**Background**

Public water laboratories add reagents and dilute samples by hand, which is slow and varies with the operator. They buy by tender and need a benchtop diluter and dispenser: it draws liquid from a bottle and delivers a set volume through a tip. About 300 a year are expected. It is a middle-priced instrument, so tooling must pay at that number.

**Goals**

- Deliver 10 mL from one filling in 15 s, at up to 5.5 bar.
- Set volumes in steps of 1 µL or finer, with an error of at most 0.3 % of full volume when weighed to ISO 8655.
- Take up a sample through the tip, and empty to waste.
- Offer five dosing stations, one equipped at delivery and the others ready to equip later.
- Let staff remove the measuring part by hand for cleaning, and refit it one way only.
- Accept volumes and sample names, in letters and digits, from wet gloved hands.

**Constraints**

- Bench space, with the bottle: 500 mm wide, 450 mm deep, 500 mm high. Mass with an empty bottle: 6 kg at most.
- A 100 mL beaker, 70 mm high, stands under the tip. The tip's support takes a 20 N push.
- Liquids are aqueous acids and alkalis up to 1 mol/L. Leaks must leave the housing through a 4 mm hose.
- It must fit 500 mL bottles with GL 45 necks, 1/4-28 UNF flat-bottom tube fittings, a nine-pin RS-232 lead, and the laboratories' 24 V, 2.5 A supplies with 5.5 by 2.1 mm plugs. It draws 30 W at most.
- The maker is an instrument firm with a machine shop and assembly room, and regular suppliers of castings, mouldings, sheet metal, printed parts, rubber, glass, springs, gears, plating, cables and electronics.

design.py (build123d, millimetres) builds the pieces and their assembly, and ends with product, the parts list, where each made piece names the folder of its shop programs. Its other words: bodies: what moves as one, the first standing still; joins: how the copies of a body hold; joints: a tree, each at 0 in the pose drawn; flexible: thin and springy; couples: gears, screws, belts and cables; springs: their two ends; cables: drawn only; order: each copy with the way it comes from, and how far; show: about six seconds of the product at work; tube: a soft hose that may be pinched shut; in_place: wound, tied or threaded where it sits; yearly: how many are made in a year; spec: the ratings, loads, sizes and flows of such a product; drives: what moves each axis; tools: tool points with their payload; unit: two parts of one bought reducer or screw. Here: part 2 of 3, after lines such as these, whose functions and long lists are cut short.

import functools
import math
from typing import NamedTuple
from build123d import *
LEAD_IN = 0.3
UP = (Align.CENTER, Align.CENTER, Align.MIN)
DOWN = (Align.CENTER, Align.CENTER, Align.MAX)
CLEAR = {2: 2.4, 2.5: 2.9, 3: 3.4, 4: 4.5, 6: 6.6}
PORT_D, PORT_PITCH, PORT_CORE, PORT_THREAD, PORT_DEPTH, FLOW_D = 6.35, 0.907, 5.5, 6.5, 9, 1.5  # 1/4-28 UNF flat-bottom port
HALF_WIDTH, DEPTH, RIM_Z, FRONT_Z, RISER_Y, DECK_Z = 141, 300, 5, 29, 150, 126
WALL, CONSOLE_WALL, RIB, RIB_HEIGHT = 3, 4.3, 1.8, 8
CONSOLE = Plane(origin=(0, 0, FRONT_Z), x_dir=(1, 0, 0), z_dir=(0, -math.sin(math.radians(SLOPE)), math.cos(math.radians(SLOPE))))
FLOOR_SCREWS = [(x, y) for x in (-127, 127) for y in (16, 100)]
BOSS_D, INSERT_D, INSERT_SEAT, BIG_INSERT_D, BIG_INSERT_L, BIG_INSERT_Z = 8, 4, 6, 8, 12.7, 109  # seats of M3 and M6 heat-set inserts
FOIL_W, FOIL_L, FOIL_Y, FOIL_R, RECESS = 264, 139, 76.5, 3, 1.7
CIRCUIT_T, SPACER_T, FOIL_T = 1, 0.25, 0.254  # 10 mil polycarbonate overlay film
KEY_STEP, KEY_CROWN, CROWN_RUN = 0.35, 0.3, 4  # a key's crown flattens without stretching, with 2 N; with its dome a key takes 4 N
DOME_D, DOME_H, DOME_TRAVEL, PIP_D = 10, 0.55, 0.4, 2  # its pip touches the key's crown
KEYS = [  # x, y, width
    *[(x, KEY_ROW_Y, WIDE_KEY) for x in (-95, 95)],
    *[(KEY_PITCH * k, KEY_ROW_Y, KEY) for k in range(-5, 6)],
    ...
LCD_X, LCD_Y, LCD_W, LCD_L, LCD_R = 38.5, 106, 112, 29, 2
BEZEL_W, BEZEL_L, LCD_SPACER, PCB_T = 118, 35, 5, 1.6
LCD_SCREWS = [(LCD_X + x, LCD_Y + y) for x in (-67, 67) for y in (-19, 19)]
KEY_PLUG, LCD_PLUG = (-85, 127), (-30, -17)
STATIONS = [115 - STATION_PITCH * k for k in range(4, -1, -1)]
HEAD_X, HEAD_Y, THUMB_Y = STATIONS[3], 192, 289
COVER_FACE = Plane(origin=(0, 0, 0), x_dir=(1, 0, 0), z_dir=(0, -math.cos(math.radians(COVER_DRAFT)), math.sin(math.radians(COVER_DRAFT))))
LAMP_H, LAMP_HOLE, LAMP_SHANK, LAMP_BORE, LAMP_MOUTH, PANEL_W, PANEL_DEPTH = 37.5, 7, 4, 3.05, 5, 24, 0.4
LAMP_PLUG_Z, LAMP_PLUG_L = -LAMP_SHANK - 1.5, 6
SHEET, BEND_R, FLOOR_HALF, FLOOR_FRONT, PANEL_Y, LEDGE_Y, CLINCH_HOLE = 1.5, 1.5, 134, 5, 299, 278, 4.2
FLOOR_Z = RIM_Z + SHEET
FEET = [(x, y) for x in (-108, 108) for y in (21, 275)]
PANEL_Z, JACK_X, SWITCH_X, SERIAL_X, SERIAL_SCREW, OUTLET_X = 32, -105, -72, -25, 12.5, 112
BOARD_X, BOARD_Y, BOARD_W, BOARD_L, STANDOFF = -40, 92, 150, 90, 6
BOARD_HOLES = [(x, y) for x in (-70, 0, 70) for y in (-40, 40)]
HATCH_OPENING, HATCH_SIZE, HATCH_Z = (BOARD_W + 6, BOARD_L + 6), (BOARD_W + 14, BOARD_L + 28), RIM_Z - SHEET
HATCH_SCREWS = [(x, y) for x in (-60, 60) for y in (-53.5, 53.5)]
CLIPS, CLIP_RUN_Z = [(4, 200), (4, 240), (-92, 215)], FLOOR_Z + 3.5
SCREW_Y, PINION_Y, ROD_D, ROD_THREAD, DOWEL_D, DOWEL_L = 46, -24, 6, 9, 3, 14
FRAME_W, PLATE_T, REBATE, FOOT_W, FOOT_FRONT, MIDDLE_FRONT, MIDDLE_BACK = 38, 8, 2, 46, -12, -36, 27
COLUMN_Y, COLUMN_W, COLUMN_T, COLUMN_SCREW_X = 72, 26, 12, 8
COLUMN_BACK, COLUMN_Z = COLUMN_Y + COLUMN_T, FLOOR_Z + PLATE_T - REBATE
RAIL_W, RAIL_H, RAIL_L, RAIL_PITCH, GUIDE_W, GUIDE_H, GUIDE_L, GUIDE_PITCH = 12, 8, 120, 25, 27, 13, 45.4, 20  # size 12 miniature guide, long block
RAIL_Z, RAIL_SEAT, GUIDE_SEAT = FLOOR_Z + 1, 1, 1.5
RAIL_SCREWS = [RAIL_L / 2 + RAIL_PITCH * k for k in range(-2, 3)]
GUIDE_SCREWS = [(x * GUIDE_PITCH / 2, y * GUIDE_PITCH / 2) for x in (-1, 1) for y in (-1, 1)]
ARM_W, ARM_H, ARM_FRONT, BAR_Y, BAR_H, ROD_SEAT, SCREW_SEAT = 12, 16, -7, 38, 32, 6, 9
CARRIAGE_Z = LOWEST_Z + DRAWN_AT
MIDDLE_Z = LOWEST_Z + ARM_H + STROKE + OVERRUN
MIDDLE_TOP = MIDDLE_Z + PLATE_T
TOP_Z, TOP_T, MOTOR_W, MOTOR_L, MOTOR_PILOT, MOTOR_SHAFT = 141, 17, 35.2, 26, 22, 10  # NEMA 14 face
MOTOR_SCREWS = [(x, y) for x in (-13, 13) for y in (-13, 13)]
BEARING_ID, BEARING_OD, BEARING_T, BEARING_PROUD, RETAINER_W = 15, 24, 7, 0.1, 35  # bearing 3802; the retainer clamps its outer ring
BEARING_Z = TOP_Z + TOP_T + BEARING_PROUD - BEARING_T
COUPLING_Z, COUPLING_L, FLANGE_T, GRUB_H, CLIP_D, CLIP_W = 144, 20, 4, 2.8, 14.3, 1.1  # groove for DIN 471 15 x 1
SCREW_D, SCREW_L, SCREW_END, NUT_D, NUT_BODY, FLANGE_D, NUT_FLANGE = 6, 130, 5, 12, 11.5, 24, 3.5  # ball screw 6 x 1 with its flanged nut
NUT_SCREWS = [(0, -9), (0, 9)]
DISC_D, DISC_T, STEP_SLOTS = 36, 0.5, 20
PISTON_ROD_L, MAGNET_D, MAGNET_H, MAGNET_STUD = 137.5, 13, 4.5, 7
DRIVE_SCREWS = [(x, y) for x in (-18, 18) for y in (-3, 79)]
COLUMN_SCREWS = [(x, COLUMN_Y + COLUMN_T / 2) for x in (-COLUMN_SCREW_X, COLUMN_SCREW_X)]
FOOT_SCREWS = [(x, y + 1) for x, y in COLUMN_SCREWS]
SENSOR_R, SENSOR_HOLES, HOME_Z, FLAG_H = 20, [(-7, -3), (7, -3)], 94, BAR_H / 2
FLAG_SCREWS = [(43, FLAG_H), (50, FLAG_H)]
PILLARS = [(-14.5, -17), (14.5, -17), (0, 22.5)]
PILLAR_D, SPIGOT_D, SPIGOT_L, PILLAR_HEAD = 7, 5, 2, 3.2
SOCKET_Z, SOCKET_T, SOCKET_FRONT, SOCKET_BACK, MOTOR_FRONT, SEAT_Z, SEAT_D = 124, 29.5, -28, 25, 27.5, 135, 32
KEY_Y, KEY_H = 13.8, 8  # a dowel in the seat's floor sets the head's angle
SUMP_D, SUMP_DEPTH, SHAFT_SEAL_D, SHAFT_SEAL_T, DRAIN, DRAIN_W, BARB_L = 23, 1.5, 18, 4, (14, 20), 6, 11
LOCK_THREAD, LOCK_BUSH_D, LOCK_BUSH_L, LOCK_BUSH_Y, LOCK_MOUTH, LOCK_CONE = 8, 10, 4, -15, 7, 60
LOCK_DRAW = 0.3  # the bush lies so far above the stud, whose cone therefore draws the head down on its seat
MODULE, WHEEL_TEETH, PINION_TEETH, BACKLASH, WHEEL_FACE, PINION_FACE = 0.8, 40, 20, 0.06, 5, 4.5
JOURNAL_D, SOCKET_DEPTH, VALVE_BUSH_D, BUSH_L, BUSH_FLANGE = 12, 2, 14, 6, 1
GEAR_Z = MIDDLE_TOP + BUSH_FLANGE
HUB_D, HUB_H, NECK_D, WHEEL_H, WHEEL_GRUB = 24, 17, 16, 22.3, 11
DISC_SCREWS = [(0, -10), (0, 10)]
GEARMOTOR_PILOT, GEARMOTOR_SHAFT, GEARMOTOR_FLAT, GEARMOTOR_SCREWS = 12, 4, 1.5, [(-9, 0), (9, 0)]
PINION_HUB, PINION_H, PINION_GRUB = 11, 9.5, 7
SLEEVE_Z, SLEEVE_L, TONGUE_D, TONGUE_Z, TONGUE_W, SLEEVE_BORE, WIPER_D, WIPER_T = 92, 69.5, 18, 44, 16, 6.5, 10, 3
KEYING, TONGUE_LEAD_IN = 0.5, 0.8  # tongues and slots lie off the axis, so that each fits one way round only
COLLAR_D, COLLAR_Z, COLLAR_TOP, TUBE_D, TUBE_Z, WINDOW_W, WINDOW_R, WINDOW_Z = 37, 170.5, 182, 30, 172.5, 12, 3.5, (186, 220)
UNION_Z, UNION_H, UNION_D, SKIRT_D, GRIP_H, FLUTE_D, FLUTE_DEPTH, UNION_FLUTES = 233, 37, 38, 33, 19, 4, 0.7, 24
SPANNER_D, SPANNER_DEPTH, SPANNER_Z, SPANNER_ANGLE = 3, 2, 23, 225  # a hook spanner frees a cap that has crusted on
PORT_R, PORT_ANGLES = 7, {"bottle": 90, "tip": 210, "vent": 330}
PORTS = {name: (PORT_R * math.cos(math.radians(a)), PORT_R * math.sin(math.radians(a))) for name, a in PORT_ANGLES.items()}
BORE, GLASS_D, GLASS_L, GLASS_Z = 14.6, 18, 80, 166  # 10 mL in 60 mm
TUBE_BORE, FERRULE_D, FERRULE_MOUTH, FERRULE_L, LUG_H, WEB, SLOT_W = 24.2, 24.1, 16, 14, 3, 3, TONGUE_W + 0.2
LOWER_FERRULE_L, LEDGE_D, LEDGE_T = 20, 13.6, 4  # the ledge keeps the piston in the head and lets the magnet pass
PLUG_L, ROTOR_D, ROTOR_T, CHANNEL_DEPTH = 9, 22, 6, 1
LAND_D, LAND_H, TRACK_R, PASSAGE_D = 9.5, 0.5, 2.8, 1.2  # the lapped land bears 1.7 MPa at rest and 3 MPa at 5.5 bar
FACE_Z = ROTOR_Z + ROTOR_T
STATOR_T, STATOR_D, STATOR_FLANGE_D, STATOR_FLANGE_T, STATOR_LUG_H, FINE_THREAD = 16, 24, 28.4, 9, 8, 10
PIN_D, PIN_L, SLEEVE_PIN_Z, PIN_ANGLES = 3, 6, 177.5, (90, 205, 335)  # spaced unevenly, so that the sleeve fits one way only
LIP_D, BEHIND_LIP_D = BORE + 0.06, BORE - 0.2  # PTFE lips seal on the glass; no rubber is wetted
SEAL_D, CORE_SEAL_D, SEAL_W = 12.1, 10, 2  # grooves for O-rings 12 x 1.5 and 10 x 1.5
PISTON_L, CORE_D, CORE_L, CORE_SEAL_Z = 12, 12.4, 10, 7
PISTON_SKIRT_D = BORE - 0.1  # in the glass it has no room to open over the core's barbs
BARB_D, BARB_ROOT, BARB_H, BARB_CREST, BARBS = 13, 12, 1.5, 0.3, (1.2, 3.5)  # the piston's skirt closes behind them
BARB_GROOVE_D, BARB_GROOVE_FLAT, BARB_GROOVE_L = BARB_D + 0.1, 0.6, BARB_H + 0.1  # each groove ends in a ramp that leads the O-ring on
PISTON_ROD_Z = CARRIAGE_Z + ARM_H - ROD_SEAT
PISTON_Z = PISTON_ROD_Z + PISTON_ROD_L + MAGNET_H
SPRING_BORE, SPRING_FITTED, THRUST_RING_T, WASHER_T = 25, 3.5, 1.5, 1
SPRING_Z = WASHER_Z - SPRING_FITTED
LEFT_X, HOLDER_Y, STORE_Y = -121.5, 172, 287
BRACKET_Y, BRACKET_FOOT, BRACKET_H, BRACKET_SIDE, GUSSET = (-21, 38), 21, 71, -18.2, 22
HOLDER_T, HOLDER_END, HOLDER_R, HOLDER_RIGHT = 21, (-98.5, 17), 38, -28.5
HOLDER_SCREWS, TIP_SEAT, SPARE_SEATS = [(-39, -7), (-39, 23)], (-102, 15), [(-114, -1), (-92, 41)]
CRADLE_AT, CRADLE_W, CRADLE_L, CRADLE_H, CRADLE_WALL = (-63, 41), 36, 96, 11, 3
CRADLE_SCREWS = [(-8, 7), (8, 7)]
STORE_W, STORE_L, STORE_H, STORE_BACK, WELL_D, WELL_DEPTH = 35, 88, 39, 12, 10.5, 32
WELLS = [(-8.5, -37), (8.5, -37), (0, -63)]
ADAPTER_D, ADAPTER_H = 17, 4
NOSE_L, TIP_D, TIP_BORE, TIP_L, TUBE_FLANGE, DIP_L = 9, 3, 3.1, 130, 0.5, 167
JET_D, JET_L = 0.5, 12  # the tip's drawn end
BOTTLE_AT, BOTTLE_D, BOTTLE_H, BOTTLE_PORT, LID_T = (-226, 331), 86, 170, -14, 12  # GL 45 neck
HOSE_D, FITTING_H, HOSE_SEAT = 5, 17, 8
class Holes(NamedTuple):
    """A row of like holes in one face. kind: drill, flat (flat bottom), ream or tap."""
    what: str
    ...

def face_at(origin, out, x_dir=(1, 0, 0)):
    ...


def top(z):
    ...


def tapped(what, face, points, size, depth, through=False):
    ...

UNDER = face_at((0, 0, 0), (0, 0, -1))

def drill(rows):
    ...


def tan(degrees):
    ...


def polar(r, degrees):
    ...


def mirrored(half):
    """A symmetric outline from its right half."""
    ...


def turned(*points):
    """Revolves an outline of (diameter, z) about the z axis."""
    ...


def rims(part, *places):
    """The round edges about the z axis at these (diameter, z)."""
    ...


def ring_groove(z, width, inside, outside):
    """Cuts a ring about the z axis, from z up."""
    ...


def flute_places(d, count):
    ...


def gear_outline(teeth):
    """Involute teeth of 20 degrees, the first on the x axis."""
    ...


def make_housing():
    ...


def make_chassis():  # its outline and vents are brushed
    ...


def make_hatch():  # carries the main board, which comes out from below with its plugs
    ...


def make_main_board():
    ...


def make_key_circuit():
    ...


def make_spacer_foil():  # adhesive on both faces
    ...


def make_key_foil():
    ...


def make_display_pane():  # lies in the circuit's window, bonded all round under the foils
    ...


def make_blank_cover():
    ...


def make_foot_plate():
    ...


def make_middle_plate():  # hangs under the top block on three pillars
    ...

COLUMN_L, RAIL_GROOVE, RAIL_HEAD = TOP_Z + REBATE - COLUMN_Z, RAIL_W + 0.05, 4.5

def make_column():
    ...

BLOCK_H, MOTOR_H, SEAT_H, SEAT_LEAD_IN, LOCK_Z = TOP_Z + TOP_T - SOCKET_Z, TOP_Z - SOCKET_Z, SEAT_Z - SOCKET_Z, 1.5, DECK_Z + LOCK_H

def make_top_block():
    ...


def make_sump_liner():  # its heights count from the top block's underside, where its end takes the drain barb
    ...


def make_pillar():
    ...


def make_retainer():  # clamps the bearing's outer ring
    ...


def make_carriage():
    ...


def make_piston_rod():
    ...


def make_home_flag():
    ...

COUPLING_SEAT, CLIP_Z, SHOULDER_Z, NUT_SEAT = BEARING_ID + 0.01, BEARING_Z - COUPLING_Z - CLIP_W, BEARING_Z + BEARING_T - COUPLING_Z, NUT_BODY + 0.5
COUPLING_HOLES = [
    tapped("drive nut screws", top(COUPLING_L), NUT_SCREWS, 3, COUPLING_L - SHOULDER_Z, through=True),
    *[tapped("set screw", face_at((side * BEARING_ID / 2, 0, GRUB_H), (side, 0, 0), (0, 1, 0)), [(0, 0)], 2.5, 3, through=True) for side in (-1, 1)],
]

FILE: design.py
def make_coupling():
    flange, floor = COUPLING_L - FLANGE_T, COUPLING_L - NUT_SEAT
    with BuildPart() as coupling:
        turned((MOTOR_SHAFT, 0), (COUPLING_SEAT, 0), (COUPLING_SEAT, SHOULDER_Z), (17, SHOULDER_Z), (17, flange), (FLANGE_D, flange), (FLANGE_D, COUPLING_L),
               (NUT_D, COUPLING_L), (NUT_D, floor), (MOTOR_SHAFT, floor))
        chamfer(rims(coupling, (COUPLING_SEAT, 0), (MOTOR_SHAFT, 0), (NUT_D, COUPLING_L), (FLANGE_D, COUPLING_L)), LEAD_IN)
        ring_groove(CLIP_Z, CLIP_W, CLIP_D, BEARING_OD)
        drill(COUPLING_HOLES)
    return coupling.part


def sensor_disc(bore, screws, size, angles):
    with BuildPart() as disc:
        with BuildSketch():
            Circle(DISC_D / 2)
            Circle(bore / 2, mode=Mode.SUBTRACT)
            with Locations(*screws):
                Circle(size / 2 + 0.1, mode=Mode.SUBTRACT)
            with Locations(*[Rot(0, 0, a) * Pos(DISC_D / 2 - 3, 0) for a in angles]):
                Rectangle(3.5, 2, mode=Mode.SUBTRACT)
        extrude(amount=DISC_T)
    return disc.part


def make_step_disc():
    return sensor_disc(NUT_D + 0.4, NUT_SCREWS, 3, [360 * k / STEP_SLOTS for k in range(STEP_SLOTS)])


# ---------------------------------------------------------------- valve drive

def make_port_disc():  # a slot for each port, and a second one that marks the bottle's
    return sensor_disc(NECK_D + 0.2, DISC_SCREWS, 2, [30, 150, 270, 285])


def cut_flats(plane, across, length):
    """Two flats with a lead-in, on an end at the plane's origin that points along the plane's y."""
    with BuildSketch(plane) as flats:
        Polygon((across / 2 - TONGUE_LEAD_IN, 0), (across / 2, -TONGUE_LEAD_IN), (across / 2, -length), (across, -length), (across, 0), align=None)
        mirror(about=Plane.YZ)
    extrude(flats.sketch, amount=across, both=True, mode=Mode.SUBTRACT)


JOURNAL_FIT = JOURNAL_D - 0.05
SLEEVE_HOLES = [Holes("socket for the wheel's set screw", face_at((JOURNAL_D / 2, 0, GEAR_Z + WHEEL_GRUB - SLEEVE_Z), (1, 0, 0), (0, 1, 0)), [(0, 0)], 3.05, SOCKET_DEPTH, "flat", False)]


def make_drive_sleeve():
    with BuildPart() as sleeve:
        turned((SLEEVE_BORE, 0), (JOURNAL_FIT, 0), (JOURNAL_FIT, TONGUE_Z), (TONGUE_D, TONGUE_Z), (TONGUE_D, SLEEVE_L),
               (WIPER_D, SLEEVE_L), (WIPER_D, SLEEVE_L - WIPER_T), (SLEEVE_BORE, SLEEVE_L - WIPER_T))
        chamfer(rims(sleeve, (JOURNAL_FIT, 0), (TONGUE_D, SLEEVE_L), (WIPER_D, SLEEVE_L)), 0.5)
        cut_flats(face_at((KEYING, 0, SLEEVE_L), (0, -1, 0)), TONGUE_W, LUG_H)  # tongue
        drill(SLEEVE_HOLES)
    return sleeve.part


WHEEL_HOLES = [
    tapped("port disc screws", top(HUB_H), DISC_SCREWS, 2, 5.5),
    tapped("set screw", face_at((HUB_D / 2, 0, WHEEL_GRUB), (1, 0, 0), (0, 1, 0)), [(0, 0)], 3, (HUB_D - JOURNAL_D) / 2 + 0.5, through=True),
]


def make_valve_wheel():
    with BuildPart() as wheel:
        extrude(gear_outline(WHEEL_TEETH), amount=WHEEL_FACE)
        Cylinder(HUB_D / 2, HUB_H, align=UP)
        Cylinder(NECK_D / 2, WHEEL_H, align=UP)
        Hole(JOURNAL_D / 2)
        chamfer(rims(wheel, (JOURNAL_D, WHEEL_H), (NECK_D, WHEEL_H)), LEAD_IN)
        drill(WHEEL_HOLES)
    return wheel.part


PINION_HOLES = [tapped("set screw", face_at((PINION_HUB / 2, 0, PINION_GRUB), (1, 0, 0), (0, 1, 0)), [(0, 0)], 2.5, (PINION_HUB - GEARMOTOR_SHAFT) / 2 + 0.6, through=True)]


def make_valve_pinion():
    with BuildPart() as pinion:
        extrude(gear_outline(PINION_TEETH), amount=PINION_FACE)
        Cylinder(PINION_HUB / 2, PINION_H, align=UP)
        Hole(GEARMOTOR_SHAFT / 2)
        chamfer(rims(pinion, (GEARMOTOR_SHAFT, 0), (PINION_HUB, PINION_H)), LEAD_IN)
        drill(PINION_HOLES)
    return pinion.part


# ---------------------------------------------------------------- dosing head

RELIEF_D, RELIEF_W = TUBE_D + 0.4, 2
FOOT_H, FOOT_FIT, FOOT_BORE, TUBE_SEAT = COLLAR_TOP - SEAT_Z, SEAT_D - 0.1, TONGUE_D + 0.5, TUBE_Z - SEAT_Z
KEY_SLOT_W, KEY_SLOT_Y, KEY_FLARE = DOWEL_D + 0.1, KEY_Y - DOWEL_D / 2 - 0.2, 2
HEAD_FOOT_HOLES = [Holes("lock bush", face_at((0, -SEAT_D / 2, LOCK_Z + LOCK_DRAW - SEAT_Z), (0, -1, 0)), [(0, 0)],
                         LOCK_BUSH_D, SEAT_D / 2 + LOCK_BUSH_Y + LOCK_BUSH_L, "flat", False)]


def pin_holes(d, z, hole, depth):
    """For the three pins that hold the sleeve in the foot and clock its ports."""
    return [Holes("sleeve pin", face_at((*polar(d / 2, a), z), (*polar(1, a), 0), (0, 0, 1)), [(0, 0)], hole, depth) for a in PIN_ANGLES]


FOOT_PINS = pin_holes(COLLAR_D, SLEEVE_PIN_Z - SEAT_Z, PIN_D, (COLLAR_D - TUBE_D) / 2 + 1)
SLEEVE_PINS = pin_holes(TUBE_D, SLEEVE_PIN_Z - TUBE_Z, PIN_D + 0.1, (TUBE_D - TUBE_BORE) / 2 + 1)


def key_slot():
    """The slot that takes the seat's dowel, with its flared mouth."""
    half = KEY_SLOT_W / 2
    with BuildSketch() as slot:
        Polygon(*mirrored([(half + 2 * KEY_FLARE, -2 * KEY_FLARE), (half + 2 * KEY_FLARE, -KEY_FLARE), (half, KEY_FLARE), (half, KEY_H + 0.5)]), align=None)
        with Locations((0, KEY_H + 0.5)):
            Circle(half)
    return slot.sketch


def make_head_foot():
    collar, floor = COLLAR_Z - SEAT_Z, SPRING_Z - SEAT_Z
    with BuildPart() as foot:
        turned((FOOT_BORE, 0), (FOOT_FIT, 0), (FOOT_FIT, collar), (COLLAR_D, collar), (COLLAR_D, FOOT_H), (TUBE_D, FOOT_H), (TUBE_D, TUBE_SEAT),
               (SPRING_BORE, TUBE_SEAT), (SPRING_BORE, floor), (FOOT_BORE, floor))
        chamfer(rims(foot, (COLLAR_D, FOOT_H)), 2)
        chamfer(rims(foot, (FOOT_FIT, 0), (FOOT_BORE, 0), (SPRING_BORE, TUBE_SEAT)), 0.6)
        chamfer(rims(foot, (TUBE_D, FOOT_H)), LEAD_IN)
        extrude(Plane.XZ.offset(-SEAT_D / 2) * key_slot(), amount=SEAT_D / 2 - KEY_SLOT_Y, dir=(0, -1, 0), mode=Mode.SUBTRACT)
        drill([*HEAD_FOOT_HOLES, *FOOT_PINS])
    return foot.part


def make_lock_bush():  # takes the lock stud's cone
    outside = LOCK_BUSH_D + 0.09
    with BuildPart() as bush:
        turned((LOCK_MOUTH - 2 * LOCK_BUSH_L * tan(LOCK_CONE / 2), -LOCK_BUSH_L), (outside, -LOCK_BUSH_L), (outside, 0), (LOCK_MOUTH, 0))
        chamfer(rims(bush, (outside, -LOCK_BUSH_L)), LEAD_IN)
    return bush.part


TUBE_L, TUBE_NECK, LUG_GAP = FACE_Z + STATOR_LUG_H - TUBE_Z, FACE_Z - 1 - TUBE_Z, STATOR_D - 1


def make_head_sleeve():
    spigot, collar = TUBE_D - 0.06, COLLAR_TOP - TUBE_Z
    with BuildPart() as sleeve:
        turned((TUBE_BORE, 0), (spigot, 0), (spigot, collar), (TUBE_D, collar + 1), (TUBE_D, TUBE_NECK),  # M30 x 1 below the neck
               (STATOR_FLANGE_D, TUBE_NECK + 0.8), (STATOR_FLANGE_D, TUBE_L), (TUBE_BORE, TUBE_L))
        chamfer(rims(sleeve, (spigot, 0)), 0.8)
        with Locations((0, KEYING, TUBE_L)):  # cross slot: its lugs clock the valve disc before the cap's thread takes
            Box(TUBE_D, LUG_GAP, STATOR_LUG_H, align=DOWN, mode=Mode.SUBTRACT)
        with BuildSketch(Plane.XZ):  # sight window
            with Locations((0, sum(WINDOW_Z) / 2 - TUBE_Z)):
                RectangleRounded(WINDOW_W, WINDOW_Z[1] - WINDOW_Z[0], WINDOW_R)
        extrude(amount=TUBE_D, mode=Mode.SUBTRACT)
        drill(SLEEVE_PINS)
    return sleeve.part


LIP_Z, UNION_BORE = FACE_Z + STATOR_FLANGE_T - UNION_Z, STATOR_D + 0.3
UNION_THREAD = (TUBE_Z + TUBE_NECK - FINE_THREAD - UNION_Z, LIP_Z - RELIEF_W - 1)  # ten turns, of which the spring loads the last three
UNION_HOLES = [Holes("hook spanner", face_at((*polar(UNION_D / 2, SPANNER_ANGLE), SPANNER_Z), (*polar(1, SPANNER_ANGLE), 0), (0, 0, 1)), [(0, 0)], SPANNER_D, SPANNER_DEPTH, through=False)]


def make_union_cap():
    start, end = UNION_THREAD
    with BuildPart() as cap:
        turned((RELIEF_D, 0), (SKIRT_D, 0), (UNION_D - 2 * FLUTE_DEPTH - 0.2, UNION_H - GRIP_H), (UNION_D, UNION_H - GRIP_H + 1), (UNION_D, UNION_H),
               (UNION_BORE, UNION_H), (UNION_BORE, LIP_Z), (RELIEF_D, LIP_Z), (RELIEF_D, end), (TUBE_D, end), (TUBE_D, start), (RELIEF_D, start))  # M30 x 1
        fillet(rims(cap, (UNION_D, UNION_H)), 1.5)
        with Locations((0, 0, UNION_H)), Locations(*flute_places(UNION_D, UNION_FLUTES)):
            Cylinder(FLUTE_D / 2, GRIP_H, align=DOWN, mode=Mode.SUBTRACT)
        drill(UNION_HOLES)
        with Locations(UNION_HOLES[0].face.offset(-SPANNER_DEPTH)):  # the drill's point
            Cone(0, SPANNER_D / 2, 0.3 * SPANNER_D, align=DOWN, mode=Mode.SUBTRACT)
    return cap.part


def port_rows(face, points, flange=0):
    return [Holes("ports", face, points, PORT_D, PORT_THREAD, "tap", pitch=PORT_PITCH),
            Holes("port floors", face, points, PORT_CORE, PORT_DEPTH + flange, "flat", False)]


def tube_port(face, point, length):
    """A port for a flanged tube, which passes right through."""
    return [*port_rows(face, [point], TUBE_FLANGE), Holes("passage", face, [point], TIP_BORE, length)]


def slanted_passage(angle):
    """From the rotor's track up to the middle of a port's floor."""
    start, end = Vector(*polar(TRACK_R, angle), 0), Vector(*polar(PORT_R, angle), STATOR_T - PORT_DEPTH)
    way = (end - start).normalized()
    return Holes("passage", Plane(origin=start - way * 1.5, z_dir=-way), [(0, 0)], PASSAGE_D, (end - start).length + 2.5)


STATOR_FLATS, STATOR_FLAT_H, FLAT_H = LUG_GAP - 0.2, STATOR_FLANGE_T + 0.2, LUG_H + 0.2
STATOR_PORTS = port_rows(top(STATOR_T), list(PORTS.values()))
STATOR_PASSAGES = [slanted_passage(angle) for angle in PORT_ANGLES.values()]


def make_valve_disc():
    with BuildPart() as disc:
        Cylinder(STATOR_FLANGE_D / 2, STATOR_FLANGE_T, align=UP)
        Cylinder(STATOR_D / 2, STATOR_T, align=UP)
        chamfer(rims(disc, (STATOR_D, STATOR_T)), 0.5)
        cut_flats(face_at((0, KEYING, 0), (-1, 0, 0), (0, 1, 0)), STATOR_FLATS, STATOR_FLAT_H)  # between the sleeve's lugs
        drill([*STATOR_PORTS, *STATOR_PASSAGES])
    return disc.part


def ferrule(bore, web, length):
    cup = GLASS_D + 0.1
    with BuildPart() as part:
        turned((FERRULE_MOUTH, 0), (FERRULE_D, 0), (FERRULE_D, length), (cup, length), (cup, LUG_H + web), (bore, LUG_H + web),
               (bore, LUG_H + 2), (FERRULE_MOUTH, LUG_H))  # a cone leads into the bore
        chamfer(rims(part, (FERRULE_D, 0), (FERRULE_D, length), (cup, length)), 0.4)
        with Locations((KEYING, 0)):  # cross slot
            Box(SLOT_W, FERRULE_D, LUG_H, align=UP, mode=Mode.SUBTRACT)
    return part.part


def make_ferrule():  # flush with the glass, so that piston and rotor meet no edge
    return ferrule(BORE, WEB, FERRULE_L)


def make_lower_ferrule():
    return ferrule(LEDGE_D, LEDGE_T, LOWER_FERRULE_L)


ROTOR_SEAL_Z = 3 - PLUG_L


def make_valve_rotor():  # its lip seals in the glass, with an O-ring as a second seal behind it
    land = ROTOR_T - LAND_H
    with BuildPart() as rotor:
        turned((FLOW_D, -PLUG_L), (LIP_D, -PLUG_L), (LIP_D, ROTOR_SEAL_Z), (BEHIND_LIP_D, ROTOR_SEAL_Z), (BEHIND_LIP_D, 0), (ROTOR_D, 0), (ROTOR_D, land),
               (LAND_D, land), (LAND_D, ROTOR_T), (FLOW_D, ROTOR_T))
        chamfer(rims(rotor, (LIP_D, -PLUG_L), (ROTOR_D, land)), 0.5)
        ring_groove(ROTOR_SEAL_Z - SEAL_W / 2, SEAL_W, SEAL_D, ROTOR_D)
        with Locations(*[(KEYING + side * (TONGUE_W + ROTOR_D) / 2, 0, 0) for side in (-1, 1)]):  # tongue
            Box(ROTOR_D, ROTOR_D, FLAT_H, align=UP, mode=Mode.SUBTRACT)
        with BuildSketch(top(ROTOR_T)):  # the groove from the cylinder to one port
            with Locations((0, TRACK_R / 2)):
                SlotCenterToCenter(TRACK_R, FLOW_D, rotation=90)
        extrude(amount=-CHANNEL_DEPTH, mode=Mode.SUBTRACT)
    return rotor.part


LIP_GAP = (CORE_SEAL_Z + SEAL_W / 2, 2)  # from, width


def barb_groove(z):
    """A groove's outline as (diameter, z): its square face at z, its floor, and its ramp back to the bore."""
    return [(CORE_D, z), (BARB_GROOVE_D, z), (BARB_GROOVE_D, z + BARB_GROOVE_FLAT), (CORE_D, z + BARB_GROOVE_L)]


def make_piston():  # a cap with two lips; the O-ring under its skirt presses the lower one on the glass
    skirt = CORE_SEAL_Z - SEAL_W / 2
    with BuildPart() as piston:
        turned((CORE_D, 0), *barb_groove(BARBS[0]), *barb_groove(BARBS[1]), (CORE_D, CORE_L), (0, CORE_L),
               (0, PISTON_L), (LIP_D, PISTON_L), (LIP_D, skirt), (PISTON_SKIRT_D, skirt - 1), (PISTON_SKIRT_D, 0))
        chamfer(rims(piston, (PISTON_SKIRT_D, 0), (LIP_D, PISTON_L), (CORE_D, 0)), 0.4)
        ring_groove(*LIP_GAP, BEHIND_LIP_D, GLASS_D)
    return piston.part


def barb(z, end):
    """A barb's outline as (diameter, z): its square face at z, its crest, and its ramp down to the diameter end."""
    return [(BARB_ROOT, z), (BARB_D, z), (BARB_D, z + BARB_CREST), (end, z + BARB_H)]


def make_piston_core():  # of magnetic stainless steel, for the rod's magnet
    body = CORE_D - 0.05
    with BuildPart() as core:
        turned((0, 0), (BARB_ROOT, 0), *barb(BARBS[0], BARB_ROOT), *barb(BARBS[1], body), (body, CORE_L), (0, CORE_L))
        chamfer(rims(core, (body, CORE_L)), LEAD_IN)
        ring_groove(CORE_SEAL_Z - SEAL_W / 2, SEAL_W, CORE_SEAL_D, BORE)
    return core.part


def ring(outside, inside, height):
    with BuildPart() as part:
        Cylinder(outside / 2, height, align=UP)
        Hole(inside / 2)
    return part.part


def make_thrust_ring():  # bridges the ferrule's slot, so that the PTFE washer bears all round
    return ring(SPRING_BORE - 0.2, FOOT_BORE, THRUST_RING_T)


def make_thrust_washer():
    return ring(SPRING_BORE - 0.2, FOOT_BORE, WASHER_T)


# ---------------------------------------------------------------- holder and tip store

BRACKET_HOLES = [
    Holes("knob's stud", UNDER, [(0, 0)], CLEAR[6], BRACKET_FOOT),
    tapped("plate screws", top(BRACKET_H), HOLDER_SCREWS, 6, 16),
]
BRACKET_OUTLINE = [(STORE_W / 2, 0), (STORE_W / 2, BRACKET_FOOT), (-23, BRACKET_FOOT), (HOLDER_RIGHT, BRACKET_H), (-48, BRACKET_H), (-44.5, 0),
                   (BRACKET_SIDE - 2, -GUSSET), (BRACKET_SIDE, -GUSSET), (BRACKET_SIDE, 0)]


def make_holder_bracket():
    with BuildPart() as bracket:
        with BuildSketch(Plane.XZ.offset(-BRACKET_Y[0])) as outline:
            Polygon(*BRACKET_OUTLINE, align=None)
            fillet(outline.vertices().sort_by_distance((*BRACKET_OUTLINE[2], 0))[0], 6.5)
            fillet([outline.vertices().sort_by_distance((*BRACKET_OUTLINE[k], 0))[0] for k in (1, 5)], 2)
        extrude(amount=BRACKET_Y[0] - BRACKET_Y[1])
        drill(BRACKET_HOLES)
    return bracket.part


HOLDER_PLATE_HOLES = [
    Holes("bracket screws", top(HOLDER_T), HOLDER_SCREWS, CLEAR[6], HOLDER_T, head=(13, 10)),
    Holes("tip seats", top(HOLDER_T), [TIP_SEAT, *SPARE_SEATS], WELL_D, HOLDER_T, sink=WELL_D + 1),
    tapped("cradle screws", top(HOLDER_T), [(CRADLE_AT[0] + x, CRADLE_AT[1] + y) for x, y in CRADLE_SCREWS], 4, 10.5),
]


def make_holder_plate():
    (x, y), (front, back) = HOLDER_END, BRACKET_Y
    with BuildPart() as plate:
        with BuildSketch():
            with Locations(HOLDER_END):
                Circle(HOLDER_R)
            Polygon((x, front), (HOLDER_RIGHT, front), (HOLDER_RIGHT, back), (HOLDER_RIGHT - 15, y + HOLDER_R), (x, y + HOLDER_R), align=None)
        extrude(amount=HOLDER_T)
        drill(HOLDER_PLATE_HOLES)
    return plate.part


CRADLE_HOLES = [Holes("screws", top(CRADLE_WALL), CRADLE_SCREWS, CLEAR[4], CRADLE_WALL)]
CRADLE_END, CRADLE_R = 16, 6.5


def make_probe_cradle():
    with BuildPart() as cradle:
        with BuildSketch():
            RectangleRounded(CRADLE_W, CRADLE_L, 1, align=(Align.CENTER, Align.MIN))
        extrude(amount=CRADLE_H)
        with BuildSketch(top(CRADLE_WALL)):
            RectangleRounded(CRADLE_W - 2 * CRADLE_WALL, 2 * (CRADLE_L - CRADLE_END), CRADLE_R)
        extrude(amount=CRADLE_H, mode=Mode.SUBTRACT)
        drill(CRADLE_HOLES)
    return cradle.part


STORE_HOLES = [
    Holes("wells", top(STORE_H), WELLS, WELL_D, WELL_DEPTH, "flat", False, sink=WELL_D + 1),
    Holes("knob's stud", top(STORE_H), [(0, 0)], CLEAR[6], STORE_H),
]


def make_tip_store():
    with BuildPart() as store:
        with BuildSketch():
            with Locations((0, STORE_BACK - STORE_L / 2)):
                RectangleRounded(STORE_W, STORE_L, 3)
        extrude(amount=STORE_H)
        drill(STORE_HOLES)
    return store.part


def make_tip_adapter():  # its tapered shank drops into any of the holder's seats
    shank, end = WELL_D - 0.6, -HOLDER_T - NOSE_L
    with BuildPart() as adapter:
        turned((0, end), (5, end), (shank - 1, -HOLDER_T), (shank, 0), (ADAPTER_D, 0), (ADAPTER_D, ADAPTER_H), (0, ADAPTER_H))
        chamfer(rims(adapter, (ADAPTER_D, ADAPTER_H)), 1)
        drill(tube_port(top(ADAPTER_H), (0, 0), ADAPTER_H - end))
    return adapter.part


# ---------------------------------------------------------------- bought parts

def with_key_socket(size, z):
    with BuildSketch(top(z)) as hexagon:
        RegularPolygon(0.4 * size, 6, major_radius=False)
    extrude(hexagon.sketch, amount=-0.45 * size, mode=Mode.SUBTRACT)


@functools.cache
def cap_screw(size, length):
    head = {2: 3.8, 2.5: 4.5, 3: 5.5, 4: 7, 6: 10}[size]
    with BuildPart() as screw:
        turned((0, -length), (size, -length), (size, 0), (head, 0), (head, size), (0, size))
        with_key_socket(size, size)
    return screw.part


@functools.cache
def button_screw(size, length):
    head, height = 1.9 * size, 0.55 * size
    with BuildPart() as screw:
        turned((0, -length), (size, -length), (size, 0), (head, 0), (head, 0.3 * height), (size, height), (0, height))
        with_key_socket(0.8 * size, height)
    return screw.part


@functools.cache
def sunk_screw(size, length):
    with BuildPart() as screw:
        turned((0, -length), (size, -length), (size, -0.62 * size), (2.24 * size, 0), (0, 0))
        with_key_socket(0.8 * size, 0)
    return screw.part


@functools.cache
def stud(size, length):
    with BuildPart() as part:
        Cylinder(size / 2, length, align=DOWN)
    return part.part


@functools.cache
def hex_nut(size, flats, height):
    with BuildPart() as nut:
        with BuildSketch():
            RegularPolygon(flats / 2, 6, major_radius=False)
            Circle(size / 2, mode=Mode.SUBTRACT)
        extrude(amount=height)
    return nut.part


@functools.cache
def revolved(*points):
    with BuildPart() as part:
        turned(*points)
    return part.part


def clinch_nut(size, shank, body, height):
    return revolved((size, -0.9), (shank, -0.9), (shank, 0), (body, 0), (body, height), (size, height))


def insert(size, length):
    return revolved((size, -length), (size + 1, -length), (size + 1, 0), (size, 0))


def make_big_insert():  # as set, with its knurl melted in
    return revolved((6, -BIG_INSERT_L), (BIG_INSERT_D + 0.08, -BIG_INSERT_L), (BIG_INSERT_D + 0.08, 0), (6, 0))


def rail_section(play=0):
    half = RAIL_W / 2 + play
    with BuildSketch(Plane.XZ) as section:
        Polygon(*mirrored([(half, 0), (half, 4.5), (half - 1, 5.5), (half, 6.5), (half, RAIL_H + play)]), align=None)
    return section.sketch


def make_guide_rail():
    with BuildPart() as rail:
        extrude(rail_section(), amount=RAIL_L, dir=(0, 1, 0))
        with Locations(*[(0, y) for y in RAIL_SCREWS]):
            Hole(4 / 2)
    return rail.part


def make_guide_block():
    with BuildPart() as block:
        with Locations((0, 0, GUIDE_H)):
            Box(GUIDE_W, GUIDE_L, GUIDE_H - 3, align=DOWN)
            with Locations(*GUIDE_SCREWS):
                Hole(3 / 2, 3.5)
        extrude(rail_section(0.03), amount=GUIDE_L, both=True, mode=Mode.SUBTRACT)
    return block.part


def make_lead_screw():
    end = SCREW_END - 0.03
    return revolved((3, 0), (end, 0), (end, SCREW_SEAT + 0.5), (SCREW_D, SCREW_SEAT + 0.5), (SCREW_D, SCREW_L), (0, SCREW_L), (0, ROD_THREAD), (3, ROD_THREAD))


def make_drive_nut():
    bore, body = SCREW_D + 0.1, NUT_D - 0.02
    with BuildPart() as nut:
        turned((bore, -NUT_BODY), (body, -NUT_BODY), (body, 0), (FLANGE_D, 0), (FLANGE_D, NUT_FLANGE), (bore, NUT_FLANGE))
        with Locations(*NUT_SCREWS):
            Hole(CLEAR[3] / 2)
    return nut.part


def make_rod_magnet():
    return revolved((0, -MAGNET_STUD), (3, -MAGNET_STUD), (3, 0), (MAGNET_D, 0), (MAGNET_D, MAGNET_H), (0, MAGNET_H))


def make_drain_barb():
    return revolved((2.5, -5), (5, -5), (5, 0), (8, 0), (8, 3), (4.4, 3), (4.4, BARB_L - 2), (3.6, BARB_L), (2.5, BARB_L))


def make_drain_outlet():
    return revolved((2.5, -16), (3.6, -16), (4.4, -14), (4.4, -8), (8, -8), (8, 0), (12, 0), (12, 3), (4.4, 3), (4.4, BARB_L - 2), (3.6, BARB_L), (2.5, BARB_L))


def make_valve_bush():  # its bore as pressed into an H7 hole
    outside = VALVE_BUSH_D + 0.05
    return revolved((JOURNAL_D, -BUSH_L), (outside, -BUSH_L), (outside, 0), (20, 0), (20, BUSH_FLANGE), (JOURNAL_D, BUSH_FLANGE))


def flanged_tube(length, *end):
    """From the top of its flange, which a fitting clamps on the port's floor; end: the outline of a drawn end."""
    return revolved((FLOW_D, -length), *end, (TIP_D, -length), (TIP_D, -TUBE_FLANGE), (5.3, -TUBE_FLANGE), (5.3, 0), (FLOW_D, 0))


def make_tip():  # at full speed the jet leaves at 3.4 m/s and breaks off clean
    return flanged_tube(TIP_L - JET_L, (JET_D, -TIP_L), (JET_D + 0.6, -TIP_L))


def make_cable_clip():
    with BuildPart() as clip:
        Box(26, 12, 1, align=UP)
        Box(18.4, 8, 7.2, align=UP)
        with Locations((0, 0, 1)):
            Box(16, 8, 5, align=UP, mode=Mode.SUBTRACT)
    return clip.part


def make_lamp_plug():
    with BuildPart() as plug:
        Box(5, 2.5, LAMP_PLUG_L, align=DOWN)
        with Locations((-1.25, 0), (1.25, 0)):
            Box(0.46, 0.46, 3.5, align=DOWN, mode=Mode.SUBTRACT)
    return plug.part


def o_ring(bore, cord):
    with BuildPart() as seal:
        Torus((bore + cord) / 2, cord / 2)
    return seal.part


def make_circlip():
    with BuildPart() as clip:
        add(ring(18.5, CLIP_D, 1))
        with Locations((-3.3, 8.2), (3.3, 8.2)):  # lugs
            Cylinder(1.6, 1, align=UP)
            Hole(1.7 / 2)
        with Locations((0, CLIP_D / 2, 0)):
            Box(3, 8, 1, align=UP, mode=Mode.SUBTRACT)
    return clip.part


MOTOR_PLUG, GEARBOX_L, GEARMOTOR_L = (-MOTOR_W / 2 - 4, 0, 3.5 - MOTOR_L), 24, 62


def make_piston_motor():
    with BuildPart() as case:
        Box(MOTOR_W, MOTOR_W, MOTOR_L, align=DOWN)
        chamfer(case.edges().filter_by(Axis.Z), 4)
        Cylinder(MOTOR_PILOT / 2 - 0.03, 2, align=UP)
        with Locations(MOTOR_PLUG):  # keyed plug, to the open left side
            Box(4, 14, 6, align=(Align.MIN, Align.CENTER, Align.CENTER))
        Hole(MOTOR_SHAFT / 2 + 0.05)
        with Locations(*MOTOR_SCREWS):
            Hole(3 / 2, 4.5)
    return case.part


MOTOR_FLAT, MOTOR_SHAFT_L = 4.6, 10.5


def make_piston_motor_rotor():
    with BuildPart() as rotor:
        turned((7, -MOTOR_L), (MOTOR_SHAFT - 0.02, -MOTOR_L), (MOTOR_SHAFT - 0.02, MOTOR_SHAFT_L), (7, MOTOR_SHAFT_L))
        with Locations(*[(side * (MOTOR_FLAT + 1), 0, MOTOR_SHAFT_L) for side in (-1, 1)]):
            Box(2, MOTOR_SHAFT, 7.5, align=DOWN, mode=Mode.SUBTRACT)
    return rotor.part


def make_valve_motor():
    with BuildPart() as case:
        Cylinder(22 / 2, GEARBOX_L, align=DOWN)
        with Locations((0, 0, -GEARBOX_L)):
            Box(20, 20, GEARMOTOR_L - GEARBOX_L, align=DOWN)
        with Locations((-10, 0, 5 - GEARMOTOR_L)):  # keyed plug
            Box(4, 10, 6, align=(Align.MAX, Align.CENTER, Align.CENTER))
        Cylinder(GEARMOTOR_PILOT / 2 - 0.02, 2, align=UP)
        Hole(GEARMOTOR_SHAFT / 2 + 0.03, 12)
        with Locations(*GEARMOTOR_SCREWS):
            Hole(2 / 2, 4.5)
    return case.part


def make_valve_motor_shaft():
    with BuildPart() as shaft:
        turned((0, -11.9), (GEARMOTOR_SHAFT - 0.02, -11.9), (GEARMOTOR_SHAFT - 0.02, 18.5), (0, 18.5))
        with Locations((GEARMOTOR_FLAT + 1, 0, 18.5)):
            Box(2, GEARMOTOR_SHAFT, 10, align=DOWN, mode=Mode.SUBTRACT)
    return shaft.part


def make_fork_sensor():
    with BuildPart() as sensor:
        Box(20, 6, 2, align=(Align.CENTER, Align.MAX, Align.MIN))
        Box(6, 6, 10.5, align=(Align.CENTER, Align.MAX, Align.MIN))
        with Locations((0, 0, 2), (0, 0, 7.75)):
            Box(6, 7.5, 2.75, align=(Align.CENTER, Align.MIN, Align.MIN))
        with Locations((0, -6, 6)):  # keyed plug
            Box(6, 3, 5, align=(Align.CENTER, Align.MAX, Align.CENTER))
        with Locations(*SENSOR_HOLES):
            Hole(2.7 / 2)
    return sensor.part


def make_display():
    height = CONSOLE_WALL + LCD_SPACER - RECESS
    with BuildPart() as display:
        Box(BEZEL_W + 24, BEZEL_L + 11, PCB_T, align=DOWN)
        Box(BEZEL_W, BEZEL_L, height, align=UP)
        with Locations((*LCD_PLUG, -PCB_T)):  # ribbon plug
            Box(24, 6, 4, align=DOWN)
        with Locations(*[(x - LCD_X, y - LCD_Y) for x, y in LCD_SCREWS]):
            Hole(CLEAR[2.5] / 2)
    return display.part


def make_key_dome():
    pip = SPACER_T + KEY_STEP + KEY_CROWN
    return revolved((DOME_D - 1.2, 0), (DOME_D, 0), (6, DOME_H - 0.2), (PIP_D, DOME_H), (PIP_D, pip), (0, pip), (0, DOME_TRAVEL), (6, DOME_TRAVEL - 0.2))


def make_serial_socket():
    with BuildPart() as socket:
        Box(31, 12.5, 4, align=DOWN)
        Box(19, 10, 10, align=DOWN)
        with BuildSketch() as shell:
            Polygon(*mirrored([(7.3, -4), (8.7, 4)]), align=None)
            fillet(shell.vertices(), 2)
        extrude(amount=6)
        with Locations((0, 0, 6)), Locations(*[(2.77 * k / 2, 1.42 if k % 2 == 0 else -1.42) for k in range(-4, 5)]):
            Hole(0.55, 4)
        with Locations((-SERIAL_SCREW, 0), (SERIAL_SCREW, 0)):
            Hole(3 / 2)
    return socket.part


def make_rocker_switch():
    with BuildPart() as switch:
        Box(19, 12.7, 11, align=DOWN)
        with Locations((-3.5, 0), (3.5, 0)):
            Box(0.8, 4.8, 17.1, align=DOWN)
        Box(21, 15, 2, align=UP)
        with BuildSketch(Plane.XZ):
            Polygon((-8.3, 2), (8.3, 2), (8.3, 5.1), (-8.3, 3), align=None)
            Polygon(*mirrored([(9.4, -8), (10, -SHEET - 0.05)]), align=None)  # catches behind the panel
        extrude(amount=5, both=True)
    return switch.part


def make_supply_socket():
    return revolved((0, -13), (6.5, -13), (6.5, -8), (8, -8), (8, 0), (10, 0), (10, 2), (5.7, 2), (5.7, -9), (2.1, -9), (2.1, 0), (0, 0))


def make_lamp():
    with BuildPart() as lamp:
        turned((0, 0), (3.8, 0), (3.8, 1), (3, 1), (3, 3.66), (2.1, 4.7), (0, 5.16))
        with Locations((-1.25, 0), (1.25, 0)):
            Box(0.5, 0.5, 4, align=DOWN)
    return lamp.part


def make_thumb_screw():
    with BuildPart() as screw:
        turned((0, -60), (4, -60), (4, 0), (12, 0), (12, 4.5), (0, 4.5))
        fillet(rims(screw, (12, 4.5)), 1.2)
        with Locations(*flute_places(12 + FLUTE_DEPTH, 12)):
            Cylinder(FLUTE_D / 2, 4.5, align=UP, mode=Mode.SUBTRACT)
    return screw.part


def make_fitting():
    with BuildPart() as fitting:
        turned((FLOW_D, -PORT_DEPTH), (5.3, -PORT_DEPTH), (5.3, -5), (PORT_D, -5), (PORT_D, 1), (9, 1), (9, 11), (7, FITTING_H),
               (HOSE_D, FITTING_H), (HOSE_D, HOSE_SEAT), (FLOW_D, HOSE_SEAT))
    return fitting.part


def make_bottle():
    with BuildPart() as bottle:
        for wall, mode in ((0, Mode.ADD), (3, Mode.SUBTRACT)):
            r, neck = BOTTLE_D / 2 - wall, 45 / 2 - 2 * wall
            with BuildSketch(Plane.XZ) as side:
                Polygon((0, wall), (r, wall), (r, 122 - wall / 2), (neck, 146 - wall), (neck, BOTTLE_H), (0, BOTTLE_H), align=None)
                for corner, radius in (((r, wall), 8 - wall), ((r, 122), 30 - wall), ((neck, 146), 5 + wall)):
                    fillet(side.vertices().sort_by_distance((*corner, 0))[0], radius)
            revolve(axis=Axis.Z, mode=mode)
    return bottle.part


def make_bottle_cap():
    with BuildPart() as cap:
        turned((45, -17), (54, -17), (54, LID_T), (0, LID_T), (0, 0), (45, 0))
        fillet(rims(cap, (54, LID_T)), 2)
        with Locations((0, 0, -17)), Locations(*flute_places(54, 30)):
            Cylinder(FLUTE_D / 2, 17 + LID_T, align=UP, mode=Mode.SUBTRACT)
        drill([*tube_port(top(LID_T), (BOTTLE_PORT, 0), LID_T), Holes("vent", top(LID_T), [(-BOTTLE_PORT, 0)], 1, LID_T)])
    return cap.part

HEAD_TOP, HOLDER_TOP = FACE_Z + STATOR_T, DECK_Z + BRACKET_H + HOLDER_T
HEAD_PORTS = {name: Vector(HEAD_X + x, HEAD_Y + y, HEAD_TOP) for name, (x, y) in PORTS.items()}
TIP_PORT = Vector(LEFT_X + TIP_SEAT[0], HOLDER_Y + TIP_SEAT[1], HOLDER_TOP + ADAPTER_H)
LID_PORT = Vector(BOTTLE_AT[0] + BOTTLE_PORT, BOTTLE_AT[1], BOTTLE_H + LID_T)
VENT_END = Vector(HEAD_X + DRAIN[0], HEAD_Y + DRAIN[1], SEAT_Z)


def hose(start, arch, end, turn_z=None):
    """A red tube that leaves a fitting upward and comes down at its end: through arch, or by a half turn at turn_z."""
    up = Vector(0, 0, 1)
    a, b = (Vector(p.X, p.Y, turn_z or p.Z + FITTING_H + 1) for p in (start, end))
    with BuildPart() as tube:
        with BuildLine() as way:
            Line(start + up * HOSE_SEAT, a)
            if arch:
                Spline(a, *arch, b, tangents=(up, -up), tangent_scalars=(1, 1))
            else:
                TangentArc(a, b, tangent=up)
            Line(b, end + up * HOSE_SEAT)
        with BuildSketch(Plane(origin=start + up * HOSE_SEAT)):
            Circle(HOSE_D / 2)
            Circle(1, mode=Mode.SUBTRACT)
        sweep(path=way.line)
    return tube.part


def make_suction_tube():
    return hose(LID_PORT, [(-236, 328, 265), (-184, 308, 359), (-98, 268, 408), (-20, 232, 408), (50, 204, 362)], HEAD_PORTS["bottle"])


def make_delivery_tube():
    return hose(TIP_PORT, [(-219, 187, 298), (-165, 187, 369), (-70, 188, 402), (8, 188, 383), (47, 188, 338)], HEAD_PORTS["tip"])


def make_vent_tube():
    return hose(HEAD_PORTS["vent"], [], VENT_END, turn_z=303)


def make_drain_hose():  # falls all the way from the head's seat to the rear panel
    start, end = Vector(VENT_END.X, VENT_END.Y, SOCKET_Z - 3.5), Vector(OUTLET_X, PANEL_Y - 8.5, PANEL_Z)
    a, b = Vector(start.X, start.Y, MIDDLE_Z - 5), end - Vector(0, 12, 0)
    with BuildPart() as tube:
        with BuildLine() as way:
            Line(start, a)
            Spline(a, (OUTLET_X - 10, start.Y + 18, PANEL_Z + 14), b, tangents=((0, 0, -1), (0, 1, 0)), tangent_scalars=(1, 1))
            Line(b, end)
        with BuildSketch(Plane(origin=start)):
            Circle(6 / 2)
            Circle(4 / 2, mode=Mode.SUBTRACT)
        sweep(path=way.line)
    return tube.part


# ---------------------------------------------------------------- assembly

def at(x, y, z, out=(0, 0, 1)):
    """A place whose z axis points along out."""
    return Plane(origin=(x, y, z), x_dir=(0, 1, 0) if out[0] else (1, 0, 0), z_dir=out).location


BELOW, FRONT, BACK, RIGHT, LEFT = (0, 0, -1), (0, -1, 0), (0, 1, 0), (1, 0, 0), (-1, 0, 0)
DRIVE, NUT_AXIS = Pos(HEAD_X, HEAD_Y, 0), Pos(HEAD_X, HEAD_Y + SCREW_Y, 0)
PINION_AXIS = Pos(HEAD_X, HEAD_Y + PINION_Y, 0)
IN_MESH = Rot(0, 0, 180 / PINION_TEETH)
HOLDER, COVER = Pos(LEFT_X, HOLDER_Y, DECK_Z), Pos(HEAD_X, RISER_Y, DECK_Z)
KEYBOARD, BOARD_Z = CONSOLE.location * Pos(0, 0, -RECESS), HATCH_Z + STANDOFF
LCD_Z = RECESS - CONSOLE_WALL - LCD_SPACER
LAMP = COVER * COVER_FACE.location * Pos(0, LAMP_H, -PANEL_DEPTH)
NUT_Z, DISC_Z = COUPLING_Z + COUPLING_L + DISC_T, GEAR_Z + HUB_H
SENSORS = {
    "home": DRIVE * face_at((COLUMN_W / 2, COLUMN_Y, HOME_Z), RIGHT, (0, 0, 1)).location,
    "port": DRIVE * face_at((0, -SENSOR_R, SOCKET_Z), BELOW, LEFT).location,
    "step": NUT_AXIS * face_at((0, SENSOR_R, TOP_Z + TOP_T), (0, 0, 1), LEFT).location,
}

if __name__ == "__main__":
    cover, pillar, valve_bush, dowel = make_blank_cover(), make_pillar(), make_valve_bush(), revolved((0, 0), (DOWEL_D, 0), (DOWEL_D, DOWEL_L), (0, DOWEL_L))
    sensor, fitting, dome, thumb_screw = make_fork_sensor(), make_fitting(), make_key_dome(), make_thumb_screw()
    sleeve_pin = ring(PIN_D + 0.06, 1.8, PIN_L)
    standoff, lcd_spacer = ring(CLINCH_HOLE, 3, STANDOFF), hex_nut(2.5, 5, LCD_SPACER)
    assembly = Compound(children=[
        Location() * make_chassis(),  # Chassis-1
        *[at(x, y, RIM_Z) * revolved((0, -5), (16.8, -5), (20, 0), (0, 0)) for x, y in FEET],  # Foot
        *[at(x, THUMB_Y, DECK_Z - WALL - SHEET, BELOW) * clinch_nut(4, 5.4, 7.9, 2) for x in STATIONS],  # Clinch nut M4
        at(LEFT_X, STORE_Y, DECK_Z - WALL - SHEET, BELOW) * clinch_nut(6, 8.7, 11, 4),  # Clinch nut M6-1
        *[at(BOARD_X + x, BOARD_Y + y, FLOOR_Z) * clinch_nut(3, CLINCH_HOLE, 6.3, 1.5) for x, y in HATCH_SCREWS],  # Clinch nut M3
        *[at(x, y, FLOOR_Z) * make_cable_clip() for x, y in CLIPS],  # Cable clip
        at(BOARD_X, BOARD_Y, HATCH_Z) * make_hatch(),  # Hatch-1
        *[at(BOARD_X + x, BOARD_Y + y, HATCH_Z, BELOW) * button_screw(3, 6) for x, y in HATCH_SCREWS],  # Hatch screw
        *[at(BOARD_X + x, BOARD_Y + y, HATCH_Z) * standoff for x, y in BOARD_HOLES],  # Standoff
        at(BOARD_X, BOARD_Y, BOARD_Z) * make_main_board(),  # Main board-1
        *[at(BOARD_X + x, BOARD_Y + y, BOARD_Z + PCB_T) * button_screw(3, 6) for x, y in BOARD_HOLES],  # Board screw
        at(JACK_X, PANEL_Y, PANEL_Z, BACK) * make_supply_socket(),  # Supply socket-1
        at(OUTLET_X, PANEL_Y, PANEL_Z, BACK) * make_drain_outlet(),  # Drain outlet-1
        *[at(x, PANEL_Y - SHEET, PANEL_Z, FRONT) * hex_nut(8, 13, 4) for x in (JACK_X, OUTLET_X)],  # Socket nut
        at(SWITCH_X, PANEL_Y, PANEL_Z, BACK) * make_rocker_switch(),  # Power switch-1
        at(SERIAL_X, PANEL_Y - SHEET, PANEL_Z, BACK) * make_serial_socket(),  # Serial socket-1
        *[at(SERIAL_X + x, PANEL_Y, PANEL_Z, BACK) * button_screw(3, 6) for x in (-SERIAL_SCREW, SERIAL_SCREW)],  # Serial screw

        Location() * make_housing(),  # Housing-1
        *[at(x, y, FLOOR_Z, BELOW) * insert(3, 5) for x, y in FLOOR_SCREWS],  # Insert M3
        at(LEFT_X, HOLDER_Y, BIG_INSERT_Z, BELOW) * make_big_insert(),  # Insert M6-1
        *[at(x, y, RIM_Z, BELOW) * button_screw(3, 6) for x, y in FLOOR_SCREWS],  # Housing screw
        KEYBOARD * Pos(LCD_X, LCD_Y, LCD_Z) * make_display(),  # Display-1
        *[KEYBOARD * Pos(x, y, 0) * sunk_screw(2.5, 12) for x, y in LCD_SCREWS],  # Display screw
        *[KEYBOARD * Pos(x, y, LCD_Z) * lcd_spacer for x, y in LCD_SCREWS],  # Display spacer
        *[KEYBOARD * at(x, y, LCD_Z - PCB_T, BELOW) * hex_nut(2.5, 5, 2) for x, y in LCD_SCREWS],  # Display nut
        KEYBOARD * make_key_circuit(),  # Key circuit-1
        KEYBOARD * Pos(0, 0, CIRCUIT_T) * make_spacer_foil(),  # Spacer foil-1
        *[KEYBOARD * Pos(x, y, CIRCUIT_T) * dome for x, y, _ in KEYS],  # Key dome
        KEYBOARD * Pos(0, 0, CIRCUIT_T + SPACER_T) * make_key_foil(),  # Key foil-1
        KEYBOARD * Pos(LCD_X, LCD_Y) * make_display_pane(),  # Display pane-1

        DRIVE * Pos(0, 0, FLOOR_Z) * make_foot_plate(),  # Foot plate-1
        *[DRIVE * at(x, y, RIM_Z, BELOW) * button_screw(4, 8) for x, y in DRIVE_SCREWS],  # Drive screw
        DRIVE * Pos(0, COLUMN_Y, COLUMN_Z) * make_column(),  # Column-1
        *[DRIVE * at(x, y, FLOOR_Z, BELOW) * sunk_screw(4, 16) for x, y in FOOT_SCREWS],  # Column foot screw
        DRIVE * Pos(0, COLUMN_Y + COLUMN_T / 2, TOP_Z + REBATE - DOWEL_L / 2) * dowel,  # Column dowel-1
        DRIVE * at(0, COLUMN_Y + RAIL_SEAT, RAIL_Z, FRONT) * make_guide_rail(),  # Guide rail-1
        *[DRIVE * at(0, COLUMN_BACK - RAIL_HEAD, RAIL_Z + z, BACK) * cap_screw(4, 12) for z in RAIL_SCREWS],  # Rail screw
        DRIVE * Pos(0, 0, SOCKET_Z) * make_top_block(),  # Top block-1
        *[DRIVE * at(x, y, TOP_Z + TOP_T - 4.5) * cap_screw(4, 20) for x, y in COLUMN_SCREWS],  # Top block screw
        *[place * sensor for place in SENSORS.values()],  # Fork sensor
        *[place * Pos(x, y, 2) * cap_screw(2.5, 6) for place in SENSORS.values() for x, y in SENSOR_HOLES],  # Sensor screw

        DRIVE * Pos(0, 0, CARRIAGE_Z) * make_carriage(),  # Carriage-1
        DRIVE * at(0, COLUMN_Y + RAIL_SEAT, CARRIAGE_Z + BAR_H / 2, FRONT) * make_guide_block(),  # Guide block-1
        *[DRIVE * at(x, BAR_Y, CARRIAGE_Z + BAR_H / 2 + z, FRONT) * cap_screw(3, 25) for x, z in GUIDE_SCREWS],  # Guide screw
        NUT_AXIS * Pos(0, 0, CARRIAGE_Z + BAR_H - SCREW_SEAT) * make_lead_screw(),  # Lead screw-1
        NUT_AXIS * at(0, 0, CARRIAGE_Z, BELOW) * sunk_screw(3, 30),  # Carriage screw-1
        DRIVE * Pos(0, 0, PISTON_ROD_Z) * make_piston_rod(),  # Piston rod-1
        DRIVE * at(0, 0, CARRIAGE_Z, BELOW) * sunk_screw(3, 16),  # Piston rod screw-1
        DRIVE * at(FRAME_W / 2, 0, CARRIAGE_Z, RIGHT) * make_home_flag(),  # Home flag-1
        *[DRIVE * at(FRAME_W / 2 + DISC_T, y, CARRIAGE_Z + z, RIGHT) * cap_screw(2.5, 6) for y, z in FLAG_SCREWS],  # Flag screw
        DRIVE * Pos(0, 0, PISTON_Z - MAGNET_H) * make_rod_magnet(),  # Rod magnet-1
        DRIVE * Pos(0, 0, PISTON_Z) * make_piston(),  # Piston-1
        DRIVE * Pos(0, 0, PISTON_Z) * make_piston_core(),  # Piston core-1
        DRIVE * Pos(0, 0, PISTON_Z + CORE_SEAL_Z) * o_ring(10, 1.5),  # Piston seal-1

        NUT_AXIS * Pos(0, 0, TOP_Z) * make_piston_motor(),  # Piston motor-1
        NUT_AXIS * Pos(0, 0, TOP_Z) * make_piston_motor_rotor(),  # Piston motor rotor-1
        NUT_AXIS * Pos(0, 0, BEARING_Z) * ring(BEARING_OD, 21, BEARING_T),  # Bearing outer ring-1
        NUT_AXIS * Pos(0, 0, BEARING_Z) * ring(20.9, BEARING_ID, BEARING_T),  # Bearing inner ring-1
        NUT_AXIS * Pos(0, 0, BEARING_Z + BEARING_T) * make_retainer(),  # Retainer-1
        *[NUT_AXIS * Pos(x, y, BEARING_Z + BEARING_T + SHEET) * cap_screw(3, 22) for x, y in MOTOR_SCREWS],  # Motor screw
        NUT_AXIS * Pos(0, 0, COUPLING_Z) * make_coupling(),  # Coupling-1
        NUT_AXIS * Pos(0, 0, BEARING_Z - 1) * make_circlip(),  # Circlip-1
        *[NUT_AXIS * at(side * (MOTOR_FLAT + 3), 0, COUPLING_Z + GRUB_H, (side, 0, 0)) * stud(2.5, 3) for side in (-1, 1)],  # Coupling set screw
        NUT_AXIS * Pos(0, 0, NUT_Z - DISC_T) * make_step_disc(),  # Step disc-1
        NUT_AXIS * Pos(0, 0, NUT_Z) * make_drive_nut(),  # Drive nut-1
        *[NUT_AXIS * Pos(x, y, NUT_Z + NUT_FLANGE) * cap_screw(3, 8) for x, y in NUT_SCREWS],  # Nut screw

        DRIVE * Pos(0, 0, MIDDLE_Z) * make_middle_plate(),  # Middle plate-1
        PINION_AXIS * Pos(0, 0, MIDDLE_Z) * make_valve_motor(),  # Valve motor-1
        PINION_AXIS * IN_MESH * Pos(0, 0, MIDDLE_Z) * make_valve_motor_shaft(),  # Valve motor shaft-1
        *[PINION_AXIS * Pos(x, y, MIDDLE_TOP - 3) * cap_screw(2, 8) for x, y in GEARMOTOR_SCREWS],  # Valve motor screw
        PINION_AXIS * IN_MESH * Pos(0, 0, GEAR_Z) * make_valve_pinion(),  # Valve pinion-1
        PINION_AXIS * IN_MESH * at(GEARMOTOR_FLAT + 4, 0, GEAR_Z + PINION_GRUB, RIGHT) * stud(2.5, 4),  # Pinion set screw-1
        *[DRIVE * Pos(x, y, MIDDLE_TOP) * pillar for x, y in PILLARS],  # Pillar
        *[DRIVE * at(x, y, MIDDLE_Z + PILLAR_HEAD, BELOW) * cap_screw(3, 40) for x, y in PILLARS],  # Socket screw
        DRIVE * Pos(0, KEY_Y, SEAT_Z + KEY_H - DOWEL_L) * dowel,  # Head key-1
        DRIVE * Pos(0, 0, SOCKET_Z) * make_sump_liner(),  # Sump liner-1
